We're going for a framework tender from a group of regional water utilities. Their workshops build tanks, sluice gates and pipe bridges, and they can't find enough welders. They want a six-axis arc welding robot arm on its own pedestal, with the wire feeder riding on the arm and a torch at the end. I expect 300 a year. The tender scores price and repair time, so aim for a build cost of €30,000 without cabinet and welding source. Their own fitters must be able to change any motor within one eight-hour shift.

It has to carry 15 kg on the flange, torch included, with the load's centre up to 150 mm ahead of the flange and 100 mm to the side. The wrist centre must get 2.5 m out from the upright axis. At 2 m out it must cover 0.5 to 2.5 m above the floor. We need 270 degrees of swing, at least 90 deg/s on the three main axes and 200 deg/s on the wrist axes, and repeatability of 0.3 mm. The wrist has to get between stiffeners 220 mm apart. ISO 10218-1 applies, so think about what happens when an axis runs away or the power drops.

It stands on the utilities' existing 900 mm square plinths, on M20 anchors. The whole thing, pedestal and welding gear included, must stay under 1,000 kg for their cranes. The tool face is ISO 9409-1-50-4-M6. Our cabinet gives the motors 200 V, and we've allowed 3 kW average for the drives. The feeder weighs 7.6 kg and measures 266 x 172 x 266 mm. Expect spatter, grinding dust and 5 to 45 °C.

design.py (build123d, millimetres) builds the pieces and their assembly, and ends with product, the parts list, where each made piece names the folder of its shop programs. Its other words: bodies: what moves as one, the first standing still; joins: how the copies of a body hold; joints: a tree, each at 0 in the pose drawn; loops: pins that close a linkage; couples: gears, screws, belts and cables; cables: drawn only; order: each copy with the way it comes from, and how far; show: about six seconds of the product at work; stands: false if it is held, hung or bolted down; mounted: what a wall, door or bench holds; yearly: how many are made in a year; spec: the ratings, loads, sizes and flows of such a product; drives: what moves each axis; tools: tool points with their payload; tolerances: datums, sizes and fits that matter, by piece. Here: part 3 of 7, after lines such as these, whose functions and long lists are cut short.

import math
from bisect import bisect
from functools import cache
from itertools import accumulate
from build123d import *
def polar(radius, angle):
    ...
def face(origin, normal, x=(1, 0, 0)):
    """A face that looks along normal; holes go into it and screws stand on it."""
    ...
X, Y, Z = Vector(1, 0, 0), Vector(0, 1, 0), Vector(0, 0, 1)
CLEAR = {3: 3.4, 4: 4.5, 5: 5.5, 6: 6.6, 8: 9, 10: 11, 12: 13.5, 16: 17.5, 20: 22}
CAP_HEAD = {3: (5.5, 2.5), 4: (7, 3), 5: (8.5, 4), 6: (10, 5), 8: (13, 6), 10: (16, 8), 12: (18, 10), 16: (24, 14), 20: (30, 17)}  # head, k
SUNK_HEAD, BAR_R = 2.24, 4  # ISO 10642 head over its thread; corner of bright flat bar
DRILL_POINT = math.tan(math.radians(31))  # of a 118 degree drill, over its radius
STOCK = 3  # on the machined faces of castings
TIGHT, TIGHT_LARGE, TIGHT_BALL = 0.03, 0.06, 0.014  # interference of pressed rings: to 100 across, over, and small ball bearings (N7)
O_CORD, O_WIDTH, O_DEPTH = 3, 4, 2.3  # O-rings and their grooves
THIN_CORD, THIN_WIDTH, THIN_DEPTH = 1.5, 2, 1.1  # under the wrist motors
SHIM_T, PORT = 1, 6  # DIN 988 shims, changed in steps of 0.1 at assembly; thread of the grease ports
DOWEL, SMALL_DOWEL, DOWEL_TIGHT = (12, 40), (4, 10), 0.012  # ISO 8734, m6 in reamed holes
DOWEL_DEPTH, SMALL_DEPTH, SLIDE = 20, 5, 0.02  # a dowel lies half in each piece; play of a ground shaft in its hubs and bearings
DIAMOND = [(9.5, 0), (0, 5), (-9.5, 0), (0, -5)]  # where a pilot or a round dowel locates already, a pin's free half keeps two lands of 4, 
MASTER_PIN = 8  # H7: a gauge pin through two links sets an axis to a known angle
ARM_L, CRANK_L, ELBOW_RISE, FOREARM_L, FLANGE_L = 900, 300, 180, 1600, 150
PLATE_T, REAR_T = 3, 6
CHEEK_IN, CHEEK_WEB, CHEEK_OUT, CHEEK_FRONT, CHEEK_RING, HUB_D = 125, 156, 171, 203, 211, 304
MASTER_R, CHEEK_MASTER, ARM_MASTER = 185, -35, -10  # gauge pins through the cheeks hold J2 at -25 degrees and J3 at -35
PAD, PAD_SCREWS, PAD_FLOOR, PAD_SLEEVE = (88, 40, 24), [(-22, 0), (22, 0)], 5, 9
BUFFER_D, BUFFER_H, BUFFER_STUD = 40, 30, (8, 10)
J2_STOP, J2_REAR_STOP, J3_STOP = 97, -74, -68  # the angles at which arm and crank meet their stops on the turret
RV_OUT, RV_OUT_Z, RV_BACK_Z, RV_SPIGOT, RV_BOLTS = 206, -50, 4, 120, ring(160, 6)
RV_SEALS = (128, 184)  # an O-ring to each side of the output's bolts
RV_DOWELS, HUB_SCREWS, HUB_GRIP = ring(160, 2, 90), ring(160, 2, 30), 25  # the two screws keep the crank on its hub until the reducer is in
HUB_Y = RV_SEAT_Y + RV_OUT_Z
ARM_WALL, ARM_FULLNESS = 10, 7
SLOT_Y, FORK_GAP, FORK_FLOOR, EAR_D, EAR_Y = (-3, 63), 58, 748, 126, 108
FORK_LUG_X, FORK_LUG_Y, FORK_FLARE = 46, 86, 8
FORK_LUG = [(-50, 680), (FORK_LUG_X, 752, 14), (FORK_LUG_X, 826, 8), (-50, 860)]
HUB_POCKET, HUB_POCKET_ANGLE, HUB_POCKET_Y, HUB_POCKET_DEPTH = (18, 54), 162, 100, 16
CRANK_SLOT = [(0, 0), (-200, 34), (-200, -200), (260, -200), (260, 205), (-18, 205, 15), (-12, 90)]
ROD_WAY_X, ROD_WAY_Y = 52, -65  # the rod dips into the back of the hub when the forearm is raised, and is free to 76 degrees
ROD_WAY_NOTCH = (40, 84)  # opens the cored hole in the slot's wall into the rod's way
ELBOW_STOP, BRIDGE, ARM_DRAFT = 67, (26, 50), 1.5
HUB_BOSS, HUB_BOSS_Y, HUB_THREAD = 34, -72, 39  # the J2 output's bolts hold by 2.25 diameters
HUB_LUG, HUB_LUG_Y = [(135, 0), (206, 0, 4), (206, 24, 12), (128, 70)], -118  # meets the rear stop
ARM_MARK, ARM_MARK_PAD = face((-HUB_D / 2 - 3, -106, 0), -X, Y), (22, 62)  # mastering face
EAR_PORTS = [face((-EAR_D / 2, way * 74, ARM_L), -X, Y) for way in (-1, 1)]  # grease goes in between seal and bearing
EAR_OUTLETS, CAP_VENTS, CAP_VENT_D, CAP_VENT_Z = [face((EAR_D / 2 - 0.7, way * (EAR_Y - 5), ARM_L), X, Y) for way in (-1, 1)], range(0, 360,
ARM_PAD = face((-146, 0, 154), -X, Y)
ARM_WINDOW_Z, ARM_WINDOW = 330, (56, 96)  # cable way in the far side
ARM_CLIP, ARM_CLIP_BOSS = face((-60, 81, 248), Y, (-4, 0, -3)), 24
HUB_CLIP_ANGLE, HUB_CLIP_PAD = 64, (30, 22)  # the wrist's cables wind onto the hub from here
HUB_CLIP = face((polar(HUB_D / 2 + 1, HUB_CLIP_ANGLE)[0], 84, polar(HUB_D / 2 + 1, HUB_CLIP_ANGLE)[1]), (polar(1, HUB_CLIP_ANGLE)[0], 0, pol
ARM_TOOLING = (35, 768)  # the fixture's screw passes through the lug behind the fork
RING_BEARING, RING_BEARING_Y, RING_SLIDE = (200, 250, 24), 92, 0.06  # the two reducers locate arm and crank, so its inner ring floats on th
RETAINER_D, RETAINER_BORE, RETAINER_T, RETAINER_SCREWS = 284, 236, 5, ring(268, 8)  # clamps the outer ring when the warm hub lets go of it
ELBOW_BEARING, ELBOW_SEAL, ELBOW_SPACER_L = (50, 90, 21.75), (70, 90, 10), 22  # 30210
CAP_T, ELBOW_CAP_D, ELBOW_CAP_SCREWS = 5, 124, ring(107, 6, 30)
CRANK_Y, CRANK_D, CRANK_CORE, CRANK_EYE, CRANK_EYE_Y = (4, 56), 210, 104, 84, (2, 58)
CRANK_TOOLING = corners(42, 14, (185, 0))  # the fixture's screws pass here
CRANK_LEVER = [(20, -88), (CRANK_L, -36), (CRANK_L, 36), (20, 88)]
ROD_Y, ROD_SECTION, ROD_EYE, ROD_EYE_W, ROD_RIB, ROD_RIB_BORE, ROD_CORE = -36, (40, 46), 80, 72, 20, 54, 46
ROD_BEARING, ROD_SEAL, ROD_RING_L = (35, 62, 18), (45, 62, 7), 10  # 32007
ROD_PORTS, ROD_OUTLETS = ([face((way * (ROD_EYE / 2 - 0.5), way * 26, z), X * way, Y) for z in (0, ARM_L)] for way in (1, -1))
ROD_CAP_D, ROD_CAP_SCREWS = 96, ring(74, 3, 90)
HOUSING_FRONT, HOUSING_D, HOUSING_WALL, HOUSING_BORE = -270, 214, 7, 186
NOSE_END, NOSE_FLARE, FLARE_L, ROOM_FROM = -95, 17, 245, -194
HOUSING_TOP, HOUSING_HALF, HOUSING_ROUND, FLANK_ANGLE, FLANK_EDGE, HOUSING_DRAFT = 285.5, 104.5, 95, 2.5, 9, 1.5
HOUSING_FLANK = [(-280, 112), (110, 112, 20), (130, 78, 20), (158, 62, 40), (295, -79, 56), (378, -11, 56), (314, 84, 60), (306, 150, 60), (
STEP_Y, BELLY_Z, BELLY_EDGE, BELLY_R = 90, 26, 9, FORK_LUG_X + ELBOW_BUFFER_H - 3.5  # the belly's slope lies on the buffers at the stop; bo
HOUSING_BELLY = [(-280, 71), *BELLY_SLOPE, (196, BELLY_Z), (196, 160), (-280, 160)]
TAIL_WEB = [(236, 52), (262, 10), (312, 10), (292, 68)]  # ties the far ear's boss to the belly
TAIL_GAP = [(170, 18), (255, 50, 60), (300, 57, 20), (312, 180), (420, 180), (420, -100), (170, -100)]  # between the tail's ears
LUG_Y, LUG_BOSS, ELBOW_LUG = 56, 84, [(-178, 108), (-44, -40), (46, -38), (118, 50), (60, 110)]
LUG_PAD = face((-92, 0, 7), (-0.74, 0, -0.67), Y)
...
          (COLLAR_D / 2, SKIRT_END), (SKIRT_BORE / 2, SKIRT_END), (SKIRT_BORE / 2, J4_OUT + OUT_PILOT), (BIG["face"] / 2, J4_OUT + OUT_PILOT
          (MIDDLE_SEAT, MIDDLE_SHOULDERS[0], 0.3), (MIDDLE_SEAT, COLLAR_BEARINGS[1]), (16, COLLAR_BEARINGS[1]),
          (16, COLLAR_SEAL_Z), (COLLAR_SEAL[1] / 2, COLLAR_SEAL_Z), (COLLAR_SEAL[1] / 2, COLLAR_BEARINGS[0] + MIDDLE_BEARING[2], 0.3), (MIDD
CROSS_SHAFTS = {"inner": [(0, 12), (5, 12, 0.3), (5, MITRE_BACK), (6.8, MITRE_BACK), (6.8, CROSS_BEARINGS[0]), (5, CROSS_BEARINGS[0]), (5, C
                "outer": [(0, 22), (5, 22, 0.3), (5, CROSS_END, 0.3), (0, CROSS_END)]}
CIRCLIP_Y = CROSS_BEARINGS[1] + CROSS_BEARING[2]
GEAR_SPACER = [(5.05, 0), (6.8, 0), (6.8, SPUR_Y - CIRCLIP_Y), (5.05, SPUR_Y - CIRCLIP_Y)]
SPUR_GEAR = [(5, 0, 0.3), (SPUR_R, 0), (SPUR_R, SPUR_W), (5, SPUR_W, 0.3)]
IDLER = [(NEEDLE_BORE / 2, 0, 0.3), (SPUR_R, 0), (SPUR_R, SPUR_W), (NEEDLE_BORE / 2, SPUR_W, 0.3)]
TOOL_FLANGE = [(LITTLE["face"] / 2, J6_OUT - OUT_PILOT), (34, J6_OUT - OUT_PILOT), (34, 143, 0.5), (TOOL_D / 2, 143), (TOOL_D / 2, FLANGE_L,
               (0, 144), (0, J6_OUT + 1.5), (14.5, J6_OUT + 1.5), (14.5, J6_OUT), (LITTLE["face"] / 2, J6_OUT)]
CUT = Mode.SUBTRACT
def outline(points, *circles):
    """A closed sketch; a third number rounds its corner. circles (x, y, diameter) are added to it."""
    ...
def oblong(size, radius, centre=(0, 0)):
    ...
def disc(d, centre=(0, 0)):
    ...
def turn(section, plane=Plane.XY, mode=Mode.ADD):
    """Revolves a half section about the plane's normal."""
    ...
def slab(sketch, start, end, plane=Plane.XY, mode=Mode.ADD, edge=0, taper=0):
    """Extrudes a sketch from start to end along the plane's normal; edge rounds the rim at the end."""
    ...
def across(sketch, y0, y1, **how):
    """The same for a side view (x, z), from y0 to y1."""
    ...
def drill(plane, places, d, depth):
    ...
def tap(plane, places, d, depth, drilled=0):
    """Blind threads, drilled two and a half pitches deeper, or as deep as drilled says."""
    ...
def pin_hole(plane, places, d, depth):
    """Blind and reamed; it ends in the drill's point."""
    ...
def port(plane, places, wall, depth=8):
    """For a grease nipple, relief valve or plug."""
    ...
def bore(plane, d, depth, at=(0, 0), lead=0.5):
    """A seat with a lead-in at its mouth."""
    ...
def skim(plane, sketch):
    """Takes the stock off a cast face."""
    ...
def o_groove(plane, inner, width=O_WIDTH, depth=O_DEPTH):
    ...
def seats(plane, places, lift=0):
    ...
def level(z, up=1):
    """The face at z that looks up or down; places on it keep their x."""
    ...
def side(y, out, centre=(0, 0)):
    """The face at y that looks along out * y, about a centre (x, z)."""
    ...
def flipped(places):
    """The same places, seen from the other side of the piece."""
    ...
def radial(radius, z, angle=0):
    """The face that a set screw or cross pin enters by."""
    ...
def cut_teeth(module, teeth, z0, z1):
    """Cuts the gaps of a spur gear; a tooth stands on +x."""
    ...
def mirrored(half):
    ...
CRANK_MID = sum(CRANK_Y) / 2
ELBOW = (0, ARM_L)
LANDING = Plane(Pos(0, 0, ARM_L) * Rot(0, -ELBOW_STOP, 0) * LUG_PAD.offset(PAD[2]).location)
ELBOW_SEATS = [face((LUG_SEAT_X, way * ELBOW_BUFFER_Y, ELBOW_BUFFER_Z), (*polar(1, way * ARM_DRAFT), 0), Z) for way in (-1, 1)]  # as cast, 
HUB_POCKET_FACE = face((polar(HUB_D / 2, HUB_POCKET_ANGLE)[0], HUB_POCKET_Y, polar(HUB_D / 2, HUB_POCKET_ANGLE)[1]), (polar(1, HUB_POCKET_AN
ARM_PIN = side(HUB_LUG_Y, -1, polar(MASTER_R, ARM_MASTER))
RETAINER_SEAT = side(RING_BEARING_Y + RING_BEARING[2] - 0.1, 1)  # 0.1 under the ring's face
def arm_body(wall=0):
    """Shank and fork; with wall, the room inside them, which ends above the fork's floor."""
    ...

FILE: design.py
@cache
def lower_arm_casting():
    with BuildPart() as lug:  # its side carries on the fork's
        across(outline(FORK_LUG), 0, EAR_Y, taper=ARM_DRAFT)
        split(bisect_by=face((0, FORK_LUG_Y, ARM_TOOLING[1]), (0, *polar(1, -FORK_FLARE))), keep=Keep.BOTTOM)
        fillet(lug.faces().sort_by(Axis.Y)[-1].edges(), 5)
    with BuildPart() as arm:
        add(arm_body())
        turn([(0, -HUB_Y - STOCK), (RV_OUT / 2 + 6, -HUB_Y - STOCK), (RV_OUT / 2 + 10, -HUB_Y + 2), (HUB_D / 2 - 3, -HUB_Y + 2, 3), (HUB_D / 2, 0), (HUB_D / 2 - 3, HUB_Y - 2, 3), (0, HUB_Y - 2)], side(0, 1))
        fillet(arm.edges(Select.NEW), 18)
        for way in (-1, 1):
            across(disc(EAR_D + 2, ELBOW), 0, way * (EAR_Y + STOCK), taper=1)
        slab(oblong((PAD[0] + 8, PAD[1] + 8), 8), -22, 0, ARM_PAD)
        fillet(arm.edges(Select.NEW), 3)
        slab(oblong(ARM_MARK_PAD, 6), -10, STOCK, ARM_MARK)
        add([lug.part, lug.part.mirror(Plane.XZ)])
        slab(disc(ARM_CLIP_BOSS), -12, 0, ARM_CLIP)
        slab(oblong(HUB_CLIP_PAD, 4), -8, 0, HUB_CLIP)
        slab(oblong(HUB_POCKET, 7), -HUB_POCKET_DEPTH, 1, HUB_POCKET_FACE, CUT)
        across(Rot(0, 0, -90 - J2_REAR_STOP) * outline(HUB_LUG), HUB_LUG_Y, ROD_WAY_Y)
        add(arm_body(ARM_WALL), mode=CUT)
        turn([(0, -82), (HUB_D / 2 - 16, -82, 8), (HUB_D / 2 - 14, SLOT_Y[0] - 12, 8), (0, SLOT_Y[0] - 12)], side(0, 1), CUT)
        for place in RV_BOLTS:
            across(disc(HUB_BOSS, place), -HUB_Y, HUB_BOSS_Y, edge=4)
        across(outline(CRANK_SLOT, (0, 0, CRANK_D + 16)), *SLOT_Y, mode=CUT)
        across(oblong((HUB_D, HUB_D), 1, (ROD_WAY_X + HUB_D / 2, 0)), ROD_WAY_Y, 0, mode=CUT)
        across(oblong(ROD_WAY_NOTCH, 4, (ROD_WAY_X, 0)), SLOT_Y[0] - 13, 0, mode=CUT)
        across(disc(RV_SPIGOT - 2 * STOCK), -HUB_Y - STOCK, 0, mode=CUT)
        across(disc(RING_BEARING[1] - 14), SLOT_Y[1] - 1, HUB_Y, mode=CUT)
        slab(oblong((2 * FORK_GAP, 500), 25, (0, FORK_FLOOR + 250)), -250, 250, Plane.YZ, CUT)
        slab(oblong(BRIDGE, 5, (BRIDGE[0] / 2, 0)), -FORK_GAP - 4, FORK_GAP + 4, face(LANDING.origin, Y, LANDING.z_dir))
        across(oblong(ARM_WINDOW, 24, (-78, ARM_WINDOW_Z)), 40, 100, mode=CUT)
        across(disc(ELBOW_BEARING[1] - 2 * STOCK, ELBOW), -120, 120, mode=CUT)
    return arm.part


def make_lower_arm():
    with BuildPart() as arm:
        add(lower_arm_casting())
        hub = side(-HUB_Y, -1)
        skim(hub, disc(HUB_D))
        bore(hub, RV_SPIGOT, 8, lead=1)
        tap(hub, RV_BOLTS, 16, HUB_THREAD)
        pin_hole(hub, RV_DOWELS, DOWEL[0], DOWEL_DEPTH)
        drill(ARM_PIN, [(0, 0)], MASTER_PIN, ROD_WAY_Y - HUB_LUG_Y)
        drill(side(-EAR_Y, -1), [ARM_TOOLING], CLEAR[6], 2 * EAR_Y)
        skim(ARM_MARK, oblong((ARM_MARK_PAD[0] + 2, ARM_MARK_PAD[1] + 2), 1))
        for seal in RV_SEALS:
            o_groove(hub, seal)
        slab(disc(RETAINER_D + 2), 0, 10, RETAINER_SEAT, CUT)
        bore(RETAINER_SEAT, RING_BEARING[1] - TIGHT_LARGE, RETAINER_SEAT.origin.Y - RING_BEARING_Y, lead=1)
        tap(RETAINER_SEAT, RETAINER_SCREWS, 6, 14)
        for way in (-1, 1):
            ear = side(way * EAR_Y, way, ELBOW)
            skim(ear, disc(EAR_D + 4))
            bore(ear, ELBOW_BEARING[1], EAR_Y - FORK_GAP + 1, lead=1)
            tap(ear, ELBOW_CAP_SCREWS, 6, 14)
        for way_in in EAR_PORTS + EAR_OUTLETS:
            port(way_in, [(0, 0)], (EAR_D - ELBOW_BEARING[1]) / 2 + 1)
        tap(ARM_PAD, PAD_SCREWS, 6, 10)
        for clip in (ARM_CLIP, HUB_CLIP):
            tap(clip, [(0, 0)], 6, 10)
        for seat in ELBOW_SEATS:
            tap(seat, [(0, 0)], BUFFER_STUD[0], BUFFER_STUD[1] + 2)
    return arm.part


def make_bearing_retainer():
    with BuildPart() as retainer:
        slab(disc(RETAINER_D) - disc(RETAINER_BORE), 0, RETAINER_T)
        countersunk(RETAINER_SCREWS, 6, RETAINER_T, RETAINER_T)
    return retainer.part


def make_stop_pad():
    with BuildPart() as pad:
        slab(oblong(PAD, 5), 0, PAD[2], edge=2, taper=2)
        drill(level(PAD[2]), PAD_SCREWS, PAD_SLEEVE - 0.3, PAD[2])
        for seat in seats(level(PAD_FLOOR), PAD_SCREWS):
            turn([(0, 0), (7.5, 0), (8, PAD[2] - PAD_FLOOR), (0, PAD[2] - PAD_FLOOR)], Plane(seat), CUT)
    return pad.part


@cache
def crank_casting():
    with BuildPart() as crank:
        for way, hub, eye in zip((-1, 1), CRANK_Y, CRANK_EYE_Y):
            across(outline(CRANK_LEVER), CRANK_MID, hub - way * 5, taper=2, edge=4)
            across(outline([(122, -48, 12), (248, -26, 12), (248, 26, 12), (122, 48, 12)]), hub - way * 5, CRANK_MID + way * 7, mode=CUT, taper=4, edge=4)
            across(disc(CRANK_D), CRANK_MID, hub + STOCK * (way > 0), taper=2)
            across(disc(CRANK_EYE, (CRANK_L, 0)), CRANK_MID, eye + way * STOCK, taper=2)
        for way in (-1, 1):
            across(disc(CRANK_CORE), CRANK_MID + way * 32, CRANK_MID, mode=CUT, taper=3)
    return crank.part


def make_crank():
    with BuildPart() as crank:
        add(crank_casting())
        drill(side(CRANK_MID + 7, 1), CRANK_TOOLING, CLEAR[6], 14)
        skim(side(CRANK_Y[1], 1), disc(CRANK_D + 4))
        bore(side(CRANK_Y[1], 1), RV_SPIGOT, 6, lead=1)
        tap(side(CRANK_Y[1], 1), RV_BOLTS, 16, 32)
        tap(side(CRANK_Y[1], 1), HUB_SCREWS, 8, 18)
        drill(side(CRANK_Y[1], 1), RV_DOWELS, DOWEL[0], DOWEL_DEPTH + 1)
        drill(side(CRANK_MID + 7, 1), [(MASTER_R, 0)], MASTER_PIN, 14)
        for seal in RV_SEALS:
            o_groove(side(CRANK_Y[1], 1), seal)
        for way, y in zip((-1, 1), CRANK_EYE_Y):
            skim(side(y, way), disc(CRANK_EYE + 4, (CRANK_L, 0)))
        bore(side(CRANK_EYE_Y[0], -1), ROD_BEARING[0], 60, (CRANK_L, 0))
    return crank.part


def make_crank_hub():
    with BuildPart() as hub:
        turn(CRANK_HUB)
        for places, d in ((RV_BOLTS, CLEAR[16]), (HUB_SCREWS, CLEAR[8])):
            drill(level(HUB_Y), places, d, HUB_Y - CRANK_Y[1])
        pin_hole(level(HUB_Y), RV_DOWELS, DOWEL[0], DOWEL_DEPTH)
        pin_hole(level(CRANK_Y[1], -1), RV_DOWELS, DOWEL[0], DOWEL_DEPTH + 1)
        drill(level(HUB_Y), HUB_SCREWS, 15, HUB_Y - CRANK_Y[1] - HUB_GRIP)
        for seal in RV_SEALS:
            o_groove(level(HUB_Y), seal)
    return hub.part


@cache
def rod_casting():
    with BuildPart() as rod:
        for way in (-1, 1):
            across(oblong((ROD_SECTION[0] + 1, ARM_L - 40), 4, (0, ARM_L / 2)), 0, way * ROD_SECTION[1] / 2, taper=2, edge=4)
            across(oblong((20, ARM_L - 150), 9, (0, ARM_L / 2)), way * ROD_SECTION[1] / 2, way * (ROD_SECTION[1] / 2 - 6), mode=CUT, taper=15)
            for z in (0, ARM_L):
                across(disc(ROD_EYE, (0, z)), 0, way * (ROD_EYE_W / 2 + STOCK), taper=1.5)
        for z in (0, ARM_L):
            for way in (-1, 1):
                across(disc(ROD_CORE, (0, z)), way * (ROD_EYE_W / 2 + STOCK), 0, mode=CUT, taper=3)
    return rod.part


def make_rod():
    with BuildPart() as rod:
        add(rod_casting())
        for way in (-1, 1):
            for z in (0, ARM_L):
                eye = side(way * ROD_EYE_W / 2, way, (0, z))
                skim(eye, disc(ROD_EYE + 4))
                bore(eye, ROD_BEARING[1] - TIGHT, (ROD_EYE_W - ROD_RIB) / 2)
                drill(eye, [(0, 0)], ROD_RIB_BORE, ROD_EYE_W)
        for way_in in ROD_PORTS + ROD_OUTLETS:
            port(way_in, [(0, 0)], (ROD_EYE - ROD_BEARING[1]) / 2 + 0.5, 7)
    return rod.part


def make_rod_pin():
    with BuildPart() as pin:
        turn(ROD_PIN)
        tap(level(ROD_PIN_L), [(0, 0)], 16, 29)
    return pin.part


def plain_turned(section):
    with BuildPart() as piece:
        turn(section)
    return piece.part


def make_rod_ring():
    return plain_turned(ROD_RING)


def make_pin_plate():
    return plain_turned(PIN_PLATE)


def make_tail_bush():
    return plain_turned(TAIL_BUSH)

def make_rod_sleeve():
    return plain_turned(ROD_SLEEVE)


def make_elbow_pin():
    return plain_turned(ELBOW_PIN)


def make_elbow_spacer():
    return plain_turned(ELBOW_SPACER)


def countersunk(places, d, top, through):
    """Holes for ISO 10642 screws."""
    with Locations(*seats(level(top), places)):
        CounterSinkHole(CLEAR[d] / 2, SUNK_HEAD * d / 2, through, 90)


def make_elbow_cap():
    with BuildPart() as cap:
        turn(ELBOW_CAP)
        countersunk(ELBOW_CAP_SCREWS, 6, CAP_T, CAP_T)
        for angle in CAP_VENTS:
            drill(radial(ELBOW_BEARING[1] / 2, CAP_VENT_Z, angle), [(0, 0)], CAP_VENT_D, 8)
    return cap.part


def make_rod_cap():
    with BuildPart() as cap:
        turn(ROD_CAP)
        countersunk(ROD_CAP_SCREWS, 5, CAP_T, CAP_T)
    return cap.part


# ======== Elbow housing and wrist drive

TAIL = (CRANK_L, 0)
MOUTH_PLANE = face((HOUSING_FRONT, 0, ELBOW_RISE), X, Z)  # z runs into the housing
MOUTH_FACE = face((HOUSING_FRONT, 0, ELBOW_RISE), -X, Z)
WRIST_MOTORS = {axis: Rot(0, 0, angle) * Pos(WRIST_MOTOR_R[axis], 0, 0) for axis, angle in MOTOR_ANGLES.items()}
PLUG_FACES = [side(-half - 3, -1, (x, ELBOW_RISE)) for x, half in zip(SIDE_PLUGS, (HOUSING_D / 2, HOUSING_HALF))]
NIPPLE_FACE = side(HOUSING_D / 2 + 0.2, 1, (SIDE_PLUGS[0], ELBOW_RISE))  # the gear room's grease inlet


def housing_body(wall=0):
    """The housing without its lug and pads; with wall, the room inside it."""
    flank, top, nose = face((0, HOUSING_HALF, 0), (*polar(1, -FLANK_ANGLE), 0), (*polar(1, 90 - FLANK_ANGLE), 0)), HOUSING_TOP - wall, HOUSING_D / 2 - wall
    section = [(-wall, -100), (-wall, top, HOUSING_ROUND - wall), (-150, top + (150 - wall) * math.tan(math.radians(HOUSING_DRAFT))), (-150, -100)]
    flare = [(0, HOUSING_FRONT - STOCK), (nose, HOUSING_FRONT - STOCK), (nose, NOSE_END), (nose + FLARE_L * math.tan(math.radians(NOSE_FLARE)), NOSE_END + FLARE_L), (300, NOSE_END + FLARE_L), (300, -300), (0, -300)]

    def inset(points, by):
        return offset(outline(points), -by, kind=Kind.INTERSECTION, mode=Mode.PRIVATE) if by else outline(points)

    with BuildPart() as body:
        across(inset(HOUSING_FLANK, wall), 0, 130, taper=HOUSING_DRAFT)
        slab(outline(section), -400, 400, flank, Mode.INTERSECT)
        fillet([edge for edge in body.edges(Select.NEW) if edge.center().Y > 1 and edge.center().X > HOUSING_FRONT + 20], FLANK_EDGE - wall / 2)
        across(inset(HOUSING_BELLY, wall), 0, STEP_Y - wall, taper=HOUSING_DRAFT, edge=BELLY_EDGE - wall / 2)
        across(inset(TAIL_GAP, -wall), 0, 130 if wall else TAIL_IN, mode=CUT)
        turn(flare, face((0, 0, ELBOW_RISE), X, Z), CUT)
        mirror(about=Plane.XZ)
    return body.part


@cache
def elbow_housing_casting():
    with BuildPart() as room:
        add(housing_body(HOUSING_WALL))
        split(bisect_by=Plane.YZ.offset(ROOM_FROM))
        slab(disc(500), -14, 100, HATCH, CUT)
        across(disc(TAIL_BOSS_D + 30, TAIL), -120, 120, mode=CUT)
    with BuildPart() as housing:
        add(housing_body())
        across(outline(ELBOW_LUG, (0, 0, 120)), -LUG_Y + 3, LUG_Y - 3)
        fillet([edge for edge in housing.edges(Select.NEW) if edge.center().X < LUG_BACK.origin.X], 8)
        across(disc(LUG_BOSS), -LUG_Y - STOCK, LUG_Y + STOCK)
        for way in (-1, 1):
            across(disc(ROD_CAP_D + 3, TAIL), way * (TAIL_IN + 4), way * (TAIL_OUT + STOCK), taper=2)
        across(disc(TAIL_BOSS_D, TAIL), TAIL_IN + 1, TAIL_BOSS_Y, edge=14)
        across(outline(TAIL_WEB), TAIL_IN + 2, TAIL_BOSS_Y + 16)
        slab(disc(500), 0, 100, HATCH, CUT)
        slab(oblong(TOP_PAD_SIZE, 8), -16, 0, TOP_PAD, edge=1.5)
        slab(oblong((PAD[0] + 8, PAD[1] + 8), 8), -12, 0, LUG_PAD)
        for plug in PLUG_FACES:
            turn([(0, -8), (18, -8), (9, 0), (0, 0)], plug)
        add(room.part, mode=CUT)
        across(outline(LUG_ROOM), 15 - LUG_Y, LUG_Y - 15, mode=CUT)
        slab(disc(HOUSING_BORE - 2 * STOCK), -10, PLATE_SEAT - STOCK, MOUTH_PLANE, CUT)
        turn(PORT_RELIEF, MOUTH_PLANE, CUT)
        slab(disc(PLATE_WAY), PLATE_SEAT - STOCK, 110, MOUTH_PLANE, CUT)
        for place in WRIST_MOTORS.values():
            slab(place * oblong((SMALL_SQUARE + 7, SMALL_SQUARE + 7), 12), PLATE_SEAT - STOCK, 110, MOUTH_PLANE, CUT)
        slab(oblong(HATCH_WINDOW, 14), -30, 10, HATCH, CUT)
        slab(oblong(BELLY_WINDOW, 30, (BELLY_X, 0)), 0, 70, mode=CUT)
        across(disc(ELBOW_BEARING[0] - 2 * STOCK), -70, 70, mode=CUT)
        across(disc(PIN_WELL - 2 * STOCK, TAIL), WELL_FLOOR + STOCK, 110, mode=CUT)
        across(disc(TAIL_BORE - 2 * STOCK, TAIL), -110, 70, mode=CUT)
    return housing.part


def make_elbow_housing():
    with BuildPart() as housing:
        add(elbow_housing_casting())
        skim(MOUTH_FACE, disc(HOUSING_D + 10))
        bore(MOUTH_FACE, HOUSING_BORE, PLATE_SEAT, lead=1)
        tap(MOUTH_FACE, ROOT_SCREWS, 6, 14)
        tap(MOUTH_FACE.offset(-PLATE_SEAT), DRIVE_PLATE_SCREWS, 6, 16)
        for way in (-1, 1):
            skim(side(way * LUG_Y, way), disc(LUG_BOSS + 4))
            lug = side(way * TAIL_OUT, way, TAIL)
            skim(lug, disc(ROD_CAP_D + 6))
            tap(lug, ROD_CAP_SCREWS, 5, 10)
        bore(side(-LUG_Y, -1), ELBOW_BEARING[0], 2 * LUG_Y, lead=1)
        bore(side(-TAIL_OUT, -1, TAIL), TAIL_BORE, TAIL_OUT - TAIL_IN)
        drill(side(TAIL_OUT, 1, TAIL), [(0, 0)], PIN_WELL, TAIL_OUT - WELL_FLOOR)
        drill(side(WELL_FLOOR, 1, TAIL), [(0, 0)], TAIL_BORE, WELL_FLOOR - TAIL_BOSS_Y + 1)
        drill(side(LUG_Y, 1), flipped(LUG_TOOLING), CLEAR[6], 2 * LUG_Y)
        tap(HATCH, HATCH_SCREWS, 5, 9)
        drill(TOP_PAD, BRACKET_SCREWS, 6, 13)
        tap(LUG_PAD, PAD_SCREWS, 6, 10)
        drill(LUG_BACK, [LUG_CLIP], 6, LUG_WALL)
        drill(TAIL_SET, [(0, 0)], 8, (TAIL_BOSS_D - TAIL_BORE) / 2 + 1)
        for plug in PLUG_FACES + [NIPPLE_FACE]:
            drill(plug, [(0, 0)], PORT, 22)
    return housing.part


def make_hatch_cover():
    with BuildPart() as cover:
        slab(oblong(HATCH_COVER, 24), 0, PLATE_T)
        drill(level(PLATE_T), HATCH_SCREWS, CLEAR[5], PLATE_T)
    return cover.part


def make_drive_plate():
    with BuildPart() as plate:
        turn(DRIVE_PLATE)
        drill(level(DRIVE_PLATE_T), DRIVE_PLATE_SCREWS, CLEAR[6], DRIVE_PLATE_T)
        for place in WRIST_MOTORS.values():
            seat = Plane(Pos(0, 0, DRIVE_PLATE_T) * place)
            bore(seat, SMALL_SPIGOT, DRIVE_PLATE_T)
            o_groove(seat, SMALL_RING, THIN_WIDTH, THIN_DEPTH)
            drill(seat, SMALL_BOLTS, 5, DRIVE_PLATE_T)
    return plate.part


def keyway(width, top, end):
    """DIN 6885, through a hub from z = 0; it looks along +x."""
    Box(top, width, end, align=(Align.MIN, Align.CENTER, Align.MIN), mode=CUT)


def key_seat(radius, z, width=SPUR_KEY, length=SPUR_KEY_L, depth=SPUR_KEYWAY):
    """DIN 6885, in a shaft; it looks along +x."""
    slab(oblong((length, width), width / 2 - 0.001), -depth, 1, radial(radius, z), CUT)


def wrist_pinion(axis):
    with BuildPart() as pinion:
        turn(pinion_section(axis))
        keyway(SMALL_KEY, SMALL_KEYWAY, PINION_ENDS[1])
        cut_teeth(DRIVE_MODULE, PINION_TEETH, *PINION_Z[axis])
    return pinion.part


def make_j4_pinion():
    return wrist_pinion(4)


def make_j5_pinion():
    return wrist_pinion(5)


def make_j6_pinion():
    return wrist_pinion(6)


def set_holes(radius, z, depth):
    """Threads for the two set screws of a hub."""
    for angle in SET_ANGLES:
        drill(radial(radius, z, angle), [(0, 0)], 5, depth)


def spot(radius, z, angle):
    """The seat that a set screw is tightened into."""
    turn([(0, 0), (DOG_HOLE / 2, 0), (DOG_HOLE / 2, -DOG_SEAT), (0, -DOG_SEAT - DOG_HOLE / 2 * DRILL_POINT)], radial(radius, z, angle), CUT)


def cross_hole(radius, z):
    drill(radial(radius, z), [(0, 0)], PIN_D, 2 * radius)


def wrist_wheel(axis):
    with BuildPart() as wheel:
        turn(wheel_section(axis))
        keyway(*WHEEL_KEYWAY[axis], WHEEL_Z[axis] + WHEEL_W)
        if axis == 4:
            set_holes(J4_HUB / 2, WHEEL_SET_Z, 9)
        cut_teeth(DRIVE_MODULE, WHEEL_TEETH[axis], WHEEL_Z[axis], WHEEL_Z[axis] + WHEEL_W)
    return wheel.part


def make_j4_wheel():
    return wrist_wheel(4)


def make_j5_wheel():
    return wrist_wheel(5)


def make_j6_wheel():
    return wrist_wheel(6)


# ======== Tube and shafts


STEADY_HOLES = [radial(TUBE_D / 2, STEADY_Z, angle) for angle in STEADY_SCREWS]
STEADY_THREADS = [radial(STEADY_D / 2, STEADY_L / 2, angle) for angle in STEADY_SCREWS]


def make_forearm_tube():
    with BuildPart() as forearm:
        turn(FOREARM_TUBE)
        for seat in STEADY_HOLES:
            drill(seat, [(0, 0)], CLEAR[5], TUBE_WALL + 1)
    return forearm.part


def make_steady_ring():
    with BuildPart() as steady:
        turn(STEADY_RING)
        for seat in STEADY_THREADS:
            tap(seat, [(0, 0)], 5, 10)
    return steady.part


def make_root_carrier():
    return plain_turned(ROOT_CARRIER)


def make_root_flange():
    with BuildPart() as flange:
        turn(root_section())
        drill(level(0), ROOT_SCREWS, CLEAR[6], ROOT_T)
        drill(level(-ROOT_T, -1), ROOT_SCREWS, 11, ROOT_T - ROOT_GRIP)
        for angle in SET_ANGLES:  # the driver reaches the J4 wheel's screws through these
            drill(radial(ROOT_PILOT / 2, WHEEL_SET_Z, angle), [(0, 0)], ROOT_ACCESS, 8)
    return flange.part


def make_tube_tip():
    with BuildPart() as tip:
        turn(tip_section())
        tap(level(J4_SEAT, -1), BIG["ring"], 4, 9)
    return tip.part


def make_saddle():
    with BuildPart() as saddle:
        with BuildSketch():
            with Locations((SADDLE_TOP, 0)):
                Rectangle(SADDLE_TOP - 36, SADDLE_W, align=(Align.MAX, Align.CENTER))
            Circle(TUBE_D / 2, mode=CUT)
        extrude(amount=SADDLE_T)
        tap(SADDLE_FACE, SADDLE_SCREWS, 6, 11)
    return saddle.part


def make_outer_shaft():
    with BuildPart() as shaft:
        turn(shaft_section(*OUTER_SHAFT, *OUTER_STEPS, seats=OUTER_SEATS))
        for z in SHAFT_KEYS:
            key_seat(OUTER_SHAFT[0] / 2, z, SHAFT_KEY, SHAFT_KEY_L, SHAFT_KEYWAY)
        for z in OUTER_SETS:
            spot(OUTER_SHAFT[0] / 2, z, SET_ANGLES[1])
    return shaft.part


def make_middle_shaft():
    with BuildPart() as shaft:
        turn(shaft_section(*MIDDLE_SHAFT, *MIDDLE_STEPS, seats=MIDDLE_SEATS))
        for z in MIDDLE_KEYS:
            key_seat(MIDDLE_SHAFT[0] / 2, z)
        spot(MIDDLE_SHAFT[0] / 2, MITRE_SET_Z, SET_ANGLES[1])
    return shaft.part


def make_middle_cushion():
    return plain_turned(cushion_section(MIDDLE_STEADY, OUTER_SHAFT[1]))


def make_inner_cushion():
    return plain_turned(cushion_section(STEADY_BEARING, MIDDLE_SHAFT[1]))


def make_inner_shaft():
    with BuildPart() as shaft:
        turn(shaft_section(*INNER_SHAFT))
        cross_hole(INNER_SHAFT[0] / 2, MITRE_PIN_Z)
        key_seat(INNER_SHAFT[0] / 2, INNER_KEY)
    return shaft.part


def make_shaft_coupling():
    with BuildPart() as coupling:
        turn(COUPLING)
        drill(level(J4_IN + COUPLING_WEB), BIG["nose_bolts"], CLEAR[3], COUPLING_WEB)
        slab(oblong(COUPLING_KEYWAY, COUPLING_KEYWAY_R, COUPLING_KEYWAY_AT), COUPLING_END - COUPLING_KEYWAY_L, COUPLING_END, mode=CUT)
        set_holes(COUPLING_R, COUPLING_SET_Z, 9)
    return coupling.part


# ======== Wrist. The knuckle has z along the tube, the wrist housing z along the flange's axis; both have y along J5.

HOLDER_THREADS = [radial(COLLAR_D / 2, HOLDER_Z, angle) for angle in HOLDER_ANGLES]


def make_wrist_collar():
    with BuildPart() as collar:
        turn(COLLAR)
        drill(level(J4_OUT), BIG["bolts"], CLEAR[4], J4_OUT - COLLAR_SEAT_Z)
        drill(level(COLLAR_SEAT_Z), BIG["bolts"], 8, COLLAR_SEAT_Z - COLLAR_Z + 4)
        drill(level(COLLAR_Z, -1), KNUCKLE_SCREWS, 6, J4_OUT + OUT_PILOT - COLLAR_Z)
        pin_hole(level(COLLAR_Z, -1), KNUCKLE_PIN_AT, KNUCKLE_PIN[0], KNUCKLE_PIN[1] / 2)
        for seat in HOLDER_THREADS:
            tap(seat, [(0, 0)], 5, 10)
    return collar.part


@cache
def knuckle_casting():
    drum = BIG["od"] / 2
    flats = [(way * z * math.tan(math.radians(CUFF_SLOPE)), z) for way in (1, -1) for z in (CUFF_Z + 1, 2 * COLLAR_Z)[::way]] + [(0, CUFF_Z)]
    with BuildPart() as knuckle:
        slab(disc(CUFF_D), CUFF_Z - 1, COLLAR_Z + STOCK)
        across(outline(flats), -CUFF_D, CUFF_D, mode=Mode.INTERSECT)
        turn([(0, -KNUCKLE_END - STOCK), (FORK_BEARING[0] / 2 + 4, -KNUCKLE_END - STOCK), (FORK_BEARING[0] / 2 + 4, BARREL_END), (BARREL_D / 2, BARREL_END, 4), (BARREL_D / 2, 28), (drum - 4, 32),
              (drum, 36), (drum, J5_SEAT + STOCK), (0, J5_SEAT + STOCK)], side(0, 1))
        slab(disc(KNUCKLE_BORE + 9), 10, COLLAR_Z)
        for x, y in KNUCKLE_SCREWS:
            slab(oblong((2 * KNUCKLE_BOSS, KNUCKLE_BOSS), KNUCKLE_BOSS / 2 - 0.01, (x - math.copysign(KNUCKLE_BOSS / 2, x), y)), KNUCKLE_SEAT - 1, COLLAR_Z + STOCK)
        slab(oblong(KNUCKLE_MARK_PAD, 5), -8, STOCK, KNUCKLE_MARK, taper=1.5)
        turn([(0, -36), (22, -36), (KNUCKLE_BORE / 2 + 1, -28), (KNUCKLE_BORE / 2 + 1, 39), (BIG["body"] / 2 - STOCK, 39), (BIG["body"] / 2 - STOCK, 80), (0, 80)], side(0, 1), CUT)
        drill(level(COLLAR_Z + STOCK), [(0, 0)], KNUCKLE_BORE, COLLAR_Z + STOCK)
    return knuckle.part


def cross_seat(z):
    """Takes the two bearings of a cross shaft and their circlip, from the near side."""
    mouth = side(-KNUCKLE_END, -1, (0, z))
    bore(mouth, CROSS_BEARING[1] - TIGHT_BALL, KNUCKLE_END - CROSS_BEARINGS[0], lead=0.3)
    drill(mouth.offset(3), [(0, 0)], CROSS_BORE, 36)
    drill(side(-CIRCLIP_Y - CIRCLIP_SLOT, -1, (0, z)), [(0, 0)], CIRCLIP_GROOVE, CIRCLIP_SLOT)


def make_knuckle():
    with BuildPart() as knuckle:
        add(knuckle_casting())
        skim(level(COLLAR_Z), disc(120))
        bore(level(COLLAR_Z), COLLAR_PILOT, 5)
        drill(level(COLLAR_Z), KNUCKLE_SCREWS, CLEAR[6], COLLAR_Z - KNUCKLE_SEAT)
        drill(level(KNUCKLE_SEAT), KNUCKLE_SCREWS, KNUCKLE_SPOT, 16)
        pin_hole(level(COLLAR_Z), KNUCKLE_PIN_AT, KNUCKLE_PIN[0], KNUCKLE_PIN[1] / 2 + 1)
        seat = side(J5_SEAT, 1)
        skim(seat, disc(BIG["od"] + 4))
        bore(seat, BIG["body"], BIG["depth"] + 0.5)
        tap(seat, BIG["ring"], 4, 9)
        spigot = (FORK_BEARING[0] + TIGHT_BALL) / 2
        turn([(0, KNUCKLE_END), (spigot, KNUCKLE_END, 0.3), (spigot, CASE_IN), (KNUCKLE_SHOULDER / 2, CASE_IN), (KNUCKLE_SHOULDER / 2, -BARREL_END), (26, -BARREL_END), (26, 75), (0, 75)],
             side(0, -1), CUT)
        cross_seat(0)
        skim(KNUCKLE_MARK, oblong((KNUCKLE_MARK_PAD[0] + 2, KNUCKLE_MARK_PAD[1] + 2), 1))
        for way_in in KNUCKLE_PORTS:
            drill(way_in, [(0, 0)], PORT, 8)
    return knuckle.part


@cache
def wrist_housing_casting():
    with BuildPart() as housing:
        turn([(0, 60), (18, 60), (25, 65), (32, 76), (35, 88), (43, 94), (47, 109), (RIM_D / 2, 113, 2), (RIM_D / 2, RIM_TOP, 2), (0, RIM_TOP)])
        across(offset(outline(GEAR_CASE), 0.6, mode=Mode.PRIVATE), -CASE_IN, -CASE_OUT - STOCK, taper=1)
        across(outline([(-24.5, CROSS_Z), (-24.5, 106, 8), (24.5, 106, 8), (24.5, CROSS_Z)], (0, CROSS_Z, 49)), -CASE_IN - 1, -11, edge=3)
        across(oblong(SIDE_PAD_SIZE, 7, (0, SIDE_FOOT_AT)), 0, SIDE_SEAT_Y + STOCK, taper=1)
        for way_in in BEVEL_PORTS:
            slab(disc(PORT_BOSS), -8, 0, way_in)
        turn([(0, 65), (17, 65), (21, 68), (28, 78), (30.5, 88), (30.5, 97), (LITTLE["body"] / 2 - STOCK, 97), (LITTLE["body"] / 2 - STOCK, RIM_TOP), (0, RIM_TOP)], mode=CUT)
        across(outline([(-20.5, CROSS_Z), (-20.5, 100, 4), (20.5, 100, 4), (20.5, CROSS_Z)], (0, CROSS_Z, 41)), -38, -15, mode=CUT)
    return housing.part


def make_wrist_housing():
    with BuildPart() as housing:
        add(wrist_housing_casting())
        drill(level(RIM_TOP), [(0, 0)], LITTLE["od"] + 2, RIM_TOP - J6_SEAT)
        bore(level(J6_SEAT), LITTLE["body"], LITTLE["depth"] + 0.5)
        tap(level(J6_SEAT), LITTLE["ring"], 3, 7.5)
        mouth = side(-CASE_OUT, -1)
        skim(mouth, disc(300))
        slab(oblong((CASE_POCKET, CASE_POCKET + CROSS_Z), CASE_POCKET / 2 - 0.01, (0, CROSS_Z / 2)), CASE_FLOOR - CASE_OUT, 0, mouth, CUT)
        tap(mouth, CASE_SCREWS, 4, 10)
        floor = side(-CASE_FLOOR, -1)
        bore(floor, FORK_BEARING[1] - TIGHT_BALL, CASE_FLOOR - CASE_IN, lead=0.3)
        drill(floor, [(0, CROSS_Z / 2)], NEEDLE[0] - TIGHT, CASE_FLOOR - CASE_IN)
        drill(floor, [(0, CROSS_Z)], CROSS_RELIEF, 2)
        cross_seat(CROSS_Z)
        pad = side(SIDE_SEAT_Y, 1)
        skim(pad, oblong((SIDE_PAD_SIZE[0] + 8, SIDE_PAD_SIZE[1] + 2), 8, (0, -SIDE_FOOT_AT)))
        tap(pad, flipped(SIDE_ARM_SCREWS), 6, 11)
        for way_in in [CASE_INLET, *BEVEL_PORTS]:
            drill(way_in, [(0, 0)], PORT, 10)
    return housing.part


def make_wrist_cover():
    with BuildPart() as cover:
        slab(outline(GEAR_CASE), 0, WRIST_COVER_T)
        chamfer(cover.faces().sort_by(Axis.Z)[-1].edges(), WRIST_COVER_EDGE)
        drill(level(WRIST_COVER_T), CASE_SCREWS, CASE_CLEAR, WRIST_COVER_T)
        drill(level(WRIST_COVER_T), CASE_SCREWS, 8, 4)
        drill(level(WRIST_COVER_T), [(0, CROSS_Z / 2)], NEEDLE[0], WRIST_COVER_T)
        drill(level(WRIST_COVER_T), [CASE_OUTLET], PORT, WRIST_COVER_T)
    return cover.part


@cache
def side_arm_casting():
    """The fork's far arm, with z along J5 and y toward the flange."""
    with BuildPart() as arm:
        slab(outline(mirrored(SIDE_ARM_HALF), (0, 0, BIG["od"])), SIDE_ARM_UNDER, SIDE_ARM_TOP, edge=4, taper=1.5)
        slab(oblong(SIDE_ARM_WINDOW, 8, SIDE_WINDOW_AT), SIDE_ARM_TOP, SIDE_ARM_UNDER, mode=CUT, taper=2)
        slab(oblong(SIDE_PAD_SIZE, 7, (0, SIDE_FOOT_AT)), SIDE_ARM_UNDER, SIDE_SEAT_Y - STOCK, taper=1.2)
    return arm.part


def make_side_arm():
    with BuildPart() as arm:
        add(side_arm_casting())
        skim(level(SIDE_SEAT_Y, -1), disc(300))
        under = level(SIDE_ARM_UNDER, -1)
        drill(under, [(0, 0)], SIDE_ARM_RELIEF, 7 - OUT_PILOT)
        drill(under, [(0, 0)], BIG["face"], 7)
        drill(under, [(0, 0)], BIG["shaft"] + 3, 9)
        for places, size, wide, floor in ((BIG["bolts"], 4, 8, SIDE_ARM_TOP - 4), (SIDE_ARM_SCREWS, 6, 11, SIDE_SEAT_Y + 21)):
            drill(level(SIDE_ARM_TOP), places, CLEAR[size], 50)
            drill(level(SIDE_ARM_TOP), places, wide, SIDE_ARM_TOP - floor)
    return arm.part


def cross_shaft(kind):
    with BuildPart() as shaft:
        turn(CROSS_SHAFTS[kind])
        cross_hole(5, MITRE_PIN_Z if kind == "inner" else CROSS_PIN_Y)
        tap(level(CROSS_END), [(0, 0)], 4, 9)
        key_seat(5, SPUR_KEY_Y)
    return shaft.part


def make_inner_cross_shaft():
    return cross_shaft("inner")


def make_outer_cross_shaft():
    return cross_shaft("outer")


def make_gear_spacer():
    return plain_turned(GEAR_SPACER)

def make_spur_gear():
    with BuildPart() as gear:
        turn(SPUR_GEAR)
        keyway(SPUR_KEY, SPUR_KEY_TOP, SPUR_W)
        cut_teeth(SPUR_MODULE, SPUR_TEETH, 0, SPUR_W)
    return gear.part


def make_idler_gear():
    with BuildPart() as gear:
        turn(IDLER)
        cut_teeth(SPUR_MODULE, SPUR_TEETH, 0, SPUR_W)
    return gear.part


def make_tool_flange():
    with BuildPart() as flange:
        turn(TOOL_FLANGE)
        drill(level(FLANGE_L), LITTLE["bolts"], CLEAR[4], FLANGE_L - J6_OUT)
        drill(level(FLANGE_L), LITTLE["bolts"], 7.5, FLANGE_L - TOOL_SEAT_Z)
        drill(level(FLANGE_L), TOOL_BOLTS + [TOOL_PIN], 6, FLANGE_L - J6_OUT)
    return flange.part


# ======== Welding package

TORCH = Pos(TORCH_AT[0], 0, TORCH_AT[1]) * Rot(0, -TORCH_LEAN, 0)  # in the flange's frame: z down the torch, -x toward its arm
TORCH_ARM_Z, CLAMP_SEAT = SENSOR_END + TORCH_PLATE_T, Plane(TORCH * Pos(0, 0, -CLAMP_T / 2))


def on_torch(x, z):
    point = (TORCH * Pos(x, 0, z)).position
    return point.X, point.Z


def make_torch_plate():
    with BuildPart() as plate:
        slab(outline(TORCH_PLATE), 0, TORCH_PLATE_T)
        drill(level(TORCH_PLATE_T), SENSOR_BOLTS, CLEAR[6], TORCH_PLATE_T)
        drill(level(TORCH_PLATE_T), TORCH_ARM_SCREWS, CLEAR[6], TORCH_PLATE_T)
        drill(level(0, -1), TORCH_ARM_SCREWS, 11, TORCH_ARM_SINK)
        drill(level(TORCH_PLATE_T), SENSOR_DOWELS + TORCH_ARM_DOWELS, SMALL_DOWEL[0], TORCH_PLATE_T)
    return plate.part


TORCH_ARM = [*((x, TORCH_ARM_Z) for x in TORCH_ARM_FOOT), (TORCH_ARM_FOOT[1], TORCH_ARM_Z + 12, 8), (*on_torch(TORCH_ARM_EDGES[0], -104), 4), *(on_torch(x, -CLAMP_T / 2) for x in TORCH_ARM_EDGES),
             (*on_torch(TORCH_ARM_EDGES[1], -70), 8), (TORCH_ARM_FOOT[0], TORCH_ARM_Z + 20, 8)]


def make_torch_arm():
    with BuildPart() as arm:
        across(outline(TORCH_ARM), -TORCH_ARM_W / 2, TORCH_ARM_W / 2)
        tap(level(TORCH_ARM_Z, -1), TORCH_ARM_SCREWS, 6, 14)
        tap(CLAMP_SEAT, CLAMP_TAIL_SCREWS, 5, 11)
        pin_hole(level(TORCH_ARM_Z, -1), flipped(TORCH_ARM_DOWELS), SMALL_DOWEL[0], SMALL_DEPTH + 1)
        pin_hole(CLAMP_SEAT, CLAMP_DOWELS, SMALL_DOWEL[0], SMALL_DEPTH + 1)
    return arm.part


CLAMP = [(-0.5, -CLAMP_W / 2), (-0.5, CLAMP_W / 2), (-22, CLAMP_W / 2, 6), (-36, 13, 8), (-57, 13, 3), (-57, -13, 3), (-36, -13, 8), (-22, -CLAMP_W / 2, 6)]
CLAMP_CAP = [(0.5, CLAMP_W / 2), (0.5, -CLAMP_W / 2), (12, -CLAMP_W / 2, 2), (12, -21.5, 5), (27, -13, 12), (27, 13, 12), (12, 21.5, 5), (12, CLAMP_W / 2, 2)]


def make_torch_clamp():
    with BuildPart() as clamp:
        slab(outline(CLAMP), -CLAMP_T / 2, CLAMP_T / 2)
        Hole(CLAMP_BORE / 2)
        drill(level(CLAMP_T / 2), CLAMP_TAIL_SCREWS, CLEAR[5], CLAMP_T)
        tap(CLAMP_SPLIT, CLAMP_SCREWS, 5, 14)
        drill(level(CLAMP_T / 2), CLAMP_DOWELS, SMALL_DOWEL[0], CLAMP_T)
        pin_hole(TORCH_KEY.offset(1), [(0, 0)], SMALL_DOWEL[0], SMALL_DOWEL[1] - TORCH_KEY_L + 1)
    return clamp.part


def make_clamp_cap():
    with BuildPart() as cap:
        slab(outline(CLAMP_CAP), -CLAMP_T / 2, CLAMP_T / 2)
        Hole(CLAMP_BORE / 2)
        drill(CLAMP_EARS, CLAMP_SCREWS, CLEAR[5], 12)
    return cap.part


RAIL_MID = RAIL_FROM + RAIL[0] / 2
RAIL_SCREWS = [(s - RAIL_MID, y) for s in SADDLES for _, y in SADDLE_SCREWS]
RAIL_THREADS = [(FEEDER_S - RAIL_MID + x, y) for x, y in TRAY_SCREWS]


def make_feeder_rail():
    (length, width, t), low = RAIL, RAIL[2] - RAIL_H
    with BuildPart() as rail:
        slab(outline(mirrored([(width / 2, t, RAIL_R + t), (width / 2, low), (width / 2 - t, low), (width / 2 - t, 0, RAIL_R)])), -length / 2, length / 2, Plane.YZ)
        drill(level(t), RAIL_SCREWS, CLEAR[6], t)
        drill(level(t), RAIL_THREADS, 6, t)
    return rail.part


def fold(plane, width, t, length):
    """A bend of 90 degrees, with t as its radius, and its leg. It leaves the sheet along the plane's x and turns toward its y; the origin lies on the outer face, and length counts from there."""
    slab(outline([(-1, 0), (2 * t, 0, 2 * t), (2 * t, length), (t, length), (t, t, t), (-1, t)]), -width / 2, width / 2, plane)


def make_feeder_tray():
    """A box that is open below: two skirts, and two walls with feet."""
    bend, (foot, foot_w) = 2 * TRAY_T, TRAY_FOOT
    with BuildPart() as tray:
        with BuildSketch(level(TRAY_H - TRAY_T)):
            Rectangle(TRAY_L - 2 * bend, TRAY_W - 2 * bend)
        extrude(amount=TRAY_T)
        for out in (X, -X):
            fold(face(out * (TRAY_L / 2 - bend) + Z * TRAY_H, Z.cross(out), out), TRAY_W - 2 * TRAY_NOTCH, TRAY_T, TRAY_H - bend)
            fold(face(out * (TRAY_L / 2 - TRAY_T) + Z * bend, out.cross(Z), -Z), foot_w, TRAY_T, foot + TRAY_T)
        for out in (Y, -Y):
            fold(face(out * (TRAY_W / 2 - bend) + Z * TRAY_H, Z.cross(out), out), TRAY_L - 2 * TRAY_NOTCH, TRAY_T, TRAY_SKIRT)
        drill(level(TRAY_H), FEEDER_SCREWS, CLEAR[6], TRAY_T)
        drill(level(TRAY_T), TRAY_SCREWS, CLEAR[6], TRAY_T)
    return tray.part


def past_bend(x, radius, angle):
    """The underside of a strip that has been bent down at x."""
    return Pos(x, 0, -radius) * Rot(0, angle, 0) * Pos(0, 0, radius)


def strip(start, end, width, rounds):
    """Along x; rounds are the corners' radii at its two ends."""
    return outline([(x, way * width / 2, *[r] * (r > 0)) for x, r, ways in ((start, rounds[0], (1, -1)), (end, rounds[1], (-1, 1))) for way in ways])


HOSE_STAY_END = past_bend(HOSE_STAY_FLAT[1], HOSE_STAY_R, HOSE_STAY_BEND)


def make_hose_stay():
    with BuildPart() as stay:
        slab(strip(*HOSE_STAY_FLAT, HOSE_STAY_W, (6, 0)), 0, HOSE_STAY_T)
        revolve(stay.faces().sort_by(Axis.X)[-1], Axis((HOSE_STAY_FLAT[1], 0, -HOSE_STAY_R), Y), HOSE_STAY_BEND)
        slab(strip(0, HOSE_STAY_TIP, HOSE_STAY_W, (0, 6)), 0, HOSE_STAY_T, Plane(HOSE_STAY_END))
        drill(level(HOSE_STAY_T), BRACKET_SCREWS, CLEAR[6], HOSE_STAY_T)
        drill(Plane(HOSE_STAY_END).offset(HOSE_STAY_T), [(CLIP_AT, 0)], CLEAR[8], HOSE_STAY_T)
        drill(Plane(HOSE_STAY_END).offset(HOSE_STAY_T), [(CLIP_AT + BRACKET_LOCK[0], 0)], 6, HOSE_STAY_T)
    return stay.part


def make_hose_bracket():
    """Two cheeks lead the bundle into the clip, and the tail leads it down."""
    half, (front, back) = BRACKET_W / 2 - 2 * BRACKET_T, (x for x, _ in BRACKET_CHEEK[:2])
    with BuildPart() as bracket:
        slab(strip(*BRACKET_SPAN, 2 * half, (0, 0)), 0, BRACKET_T)
        revolve(bracket.faces().sort_by(Axis.X)[-1], Axis((BRACKET_SPAN[1], 0, -BRACKET_T), Y), BRACKET_BEND)
        slab(strip(0, BRACKET_TAIL, 2 * half, (0, 5)), 0, BRACKET_T, Plane(past_bend(BRACKET_SPAN[1], BRACKET_T, BRACKET_BEND)))
        for way in (-1, 1):
            fold(face(((front + back) / 2, way * half, 0), X * way, Y * way), back - front, BRACKET_T, 2 * BRACKET_T + 1)
            across(outline(BRACKET_CHEEK), way * (half + BRACKET_T), way * BRACKET_W / 2)
        drill(level(BRACKET_T), [(0, 0)], CLEAR[8], BRACKET_T)
        drill(level(BRACKET_T), [BRACKET_LOCK], CLEAR[6], BRACKET_T)
    return bracket.part


# ======== Bought parts
# These have their outer sizes and mounting; windings, balls, cages, and the teeth inside the reducers are left out


def socket_key(key, top, depth):
    with BuildSketch() as hexagon:
        RegularPolygon(key / 2, 6, major_radius=False)
    slab(hexagon.sketch, top, top - depth, mode=CUT)


@cache
def cap_screw(d, length):
    head, key = CAP_HEAD[d]
    with BuildPart() as screw:
        turn([(0, -length), (d / 2, -length, min(0.6, 0.12 * d)), (d / 2, 0), (head / 2, 0), (head / 2, d, 0.08 * d), (0, d)])
        socket_key(key, d, 0.55 * d)
    return screw.part


@cache
def sunk_screw(d, length):
    with BuildPart() as screw:
        turn([(0, -length), (d / 2, -length, 0.6), (d / 2, -0.62 * d), (1.12 * d, 0), (0, 0)])
        socket_key(d - 2, 0, 0.4 * d)
    return screw.part


@cache
def make_pin_screw():
    with BuildPart() as screw:
        turn([(0, -PIN_SCREW_L), (8, -PIN_SCREW_L, 0.6), (8, 8 - PIN_SCREW_HEAD / 2), (PIN_SCREW_HEAD / 2, 0), (0, 0)])
        socket_key(10, 0, 4.8)
    return screw.part


@cache
def set_screw(d, length):
    with BuildPart() as screw:
        turn([(0, -length), (d / 2, -length, 0.6), (d / 2, 0), (0, 0)])
        socket_key(d / 2, 0, 0.4 * d)
    return screw.part


@cache
def washer(inside, outside, thick):
    return plain_turned([(inside / 2, 0), (outside / 2, 0), (outside / 2, thick), (inside / 2, thick)])


@cache
def dowel(d, length):
    return plain_turned([(0, 0), (d / 2, 0, 0.3), (d / 2, length, 0.3), (0, length)])


def tight_dowel(size):
    return dowel(size[0] + DOWEL_TIGHT, size[1])


def diamond_pin(size=DOWEL):
    """Its lands look along x."""
    (d, length), share = size, size[0] / DOWEL[0]
    with BuildPart() as pin:
        add(tight_dowel(size))
        slab(disc(d + 2) - (outline([(x * share, y * share) for x, y in DIAMOND]) & disc(d - SLIDE)), length / 2 - 0.5, length, mode=CUT)
    return pin.part


@cache
def spring_pin(length):
    """ISO 8752, 3 across, as it sits in its hole."""
    with BuildPart() as pin:
        turn([(0.95, 0), (1.53, 0, 0.3), (1.53, length, 0.3), (0.95, length)])
        Box(2, 0.3, length, align=(Align.MIN, Align.CENTER, Align.MIN), mode=CUT)
    return pin.part


@cache
def make_circlip():
    """DIN 472, as it sits in its groove: it thins toward the lugs."""
    outer, lug, back, gap = CIRCLIP_GROOVE / 2, 4.2, 2.5, 5.1
    with BuildPart() as clip:
        with BuildSketch():
            Circle(outer)
            with Locations((0, -0.2 * back)):
                Circle(outer - 0.8 * back, mode=CUT)
            with PolarLocations(outer - lug / 2, 2, 241, 58, endpoint=True):
                Circle(lug / 2 - 0.05)
                Circle(1, mode=CUT)
            Rectangle(gap, 2 * outer, align=(Align.CENTER, Align.MAX), mode=CUT)
        extrude(amount=CIRCLIP_T)
    return clip.part


@cache
def o_ring(inside, cord=O_CORD):
    with BuildPart() as seal:
        Torus((inside + cord) / 2, cord / 2)
    return seal.part


@cache
def lip_seal(size):
    """DIN 3760; the air side lies on z = 0."""
    r, outer, w = size[0] / 2, size[1] / 2, size[2]
    return plain_turned([(r + 0.22 * w, 0), (outer, 0, 0.1 * w), (outer, w, 0.1 * w), (outer - 0.25 * w, w), (outer - 0.25 * w, 0.28 * w), (r + 0.36 * w, 0.28 * w), (r + 0.36 * w, 0.95 * w),
                         (r + 0.23 * w, 0.95 * w), (r, 0.72 * w), (r + 0.2 * w, 0.28 * w)])


@cache
def inner_ring(size):
    return washer(size[0], size[0] + 0.32 * (size[1] - size[0]), size[2])


@cache
def outer_ring(size):
    inside = (size[0] + 0.32 * (size[1] - size[0])) / 2 + 0.25
    return plain_turned([(inside, 0), (size[1] / 2, 0, 0.3), (size[1] / 2, size[2], 0.3), (inside, size[2])])


@cache
def floating_rings(size):
    """Outer and inner ring of a bearing whose outer ring may be free in its seat; the balls are drawn as one ridge."""
    race, middle, deep = (size[0] + 0.32 * (size[1] - size[0])) / 2, size[2] / 2, min(0.8, 0.08 * (size[1] - size[0]))
    groove = [(race, middle + 0.7 + deep), (race - deep, middle + 0.7), (race - deep, middle - 0.7), (race, middle - 0.7 - deep)]
    return (plain_turned([(race + 0.1, 0), (size[1] / 2, 0, 0.3), (size[1] / 2, size[2], 0.3), (race + 0.1, size[2]), *[(r + 0.1, z) for r, z in groove]]),
            plain_turned([(size[0] / 2, 0), (size[0] / 2, size[2]), (race, size[2]), *groove, (race, 0)]))


@cache
def taper_cup(size):
    """The outer ring of a taper roller bearing, with its back on z = 0."""
    inside, outside, wide = size[0] / 2, size[1] / 2, 0.77 * size[2]
    race = inside + 0.58 * (outside - inside)
    return plain_turned([(race, 0), (outside, 0, 0.8), (outside, wide), (race + 0.27 * wide, wide)])


@cache
def taper_cone(size):
    """The inner ring with its rollers and cage, drawn as one."""
    inside, outside, wide = size[0] / 2, size[1] / 2, size[2]
    race, back = inside + 0.58 * (outside - inside) - 0.05, inside + 0.42 * (outside - inside)
    return plain_turned([(inside, 0), (inside + 3, 0), (inside + 3, 2), (race + 0.54, 2), (race + 0.27 * 0.8 * wide, 0.8 * wide), (back, 0.86 * wide), (back, wide), (inside, wide, 0.8)])
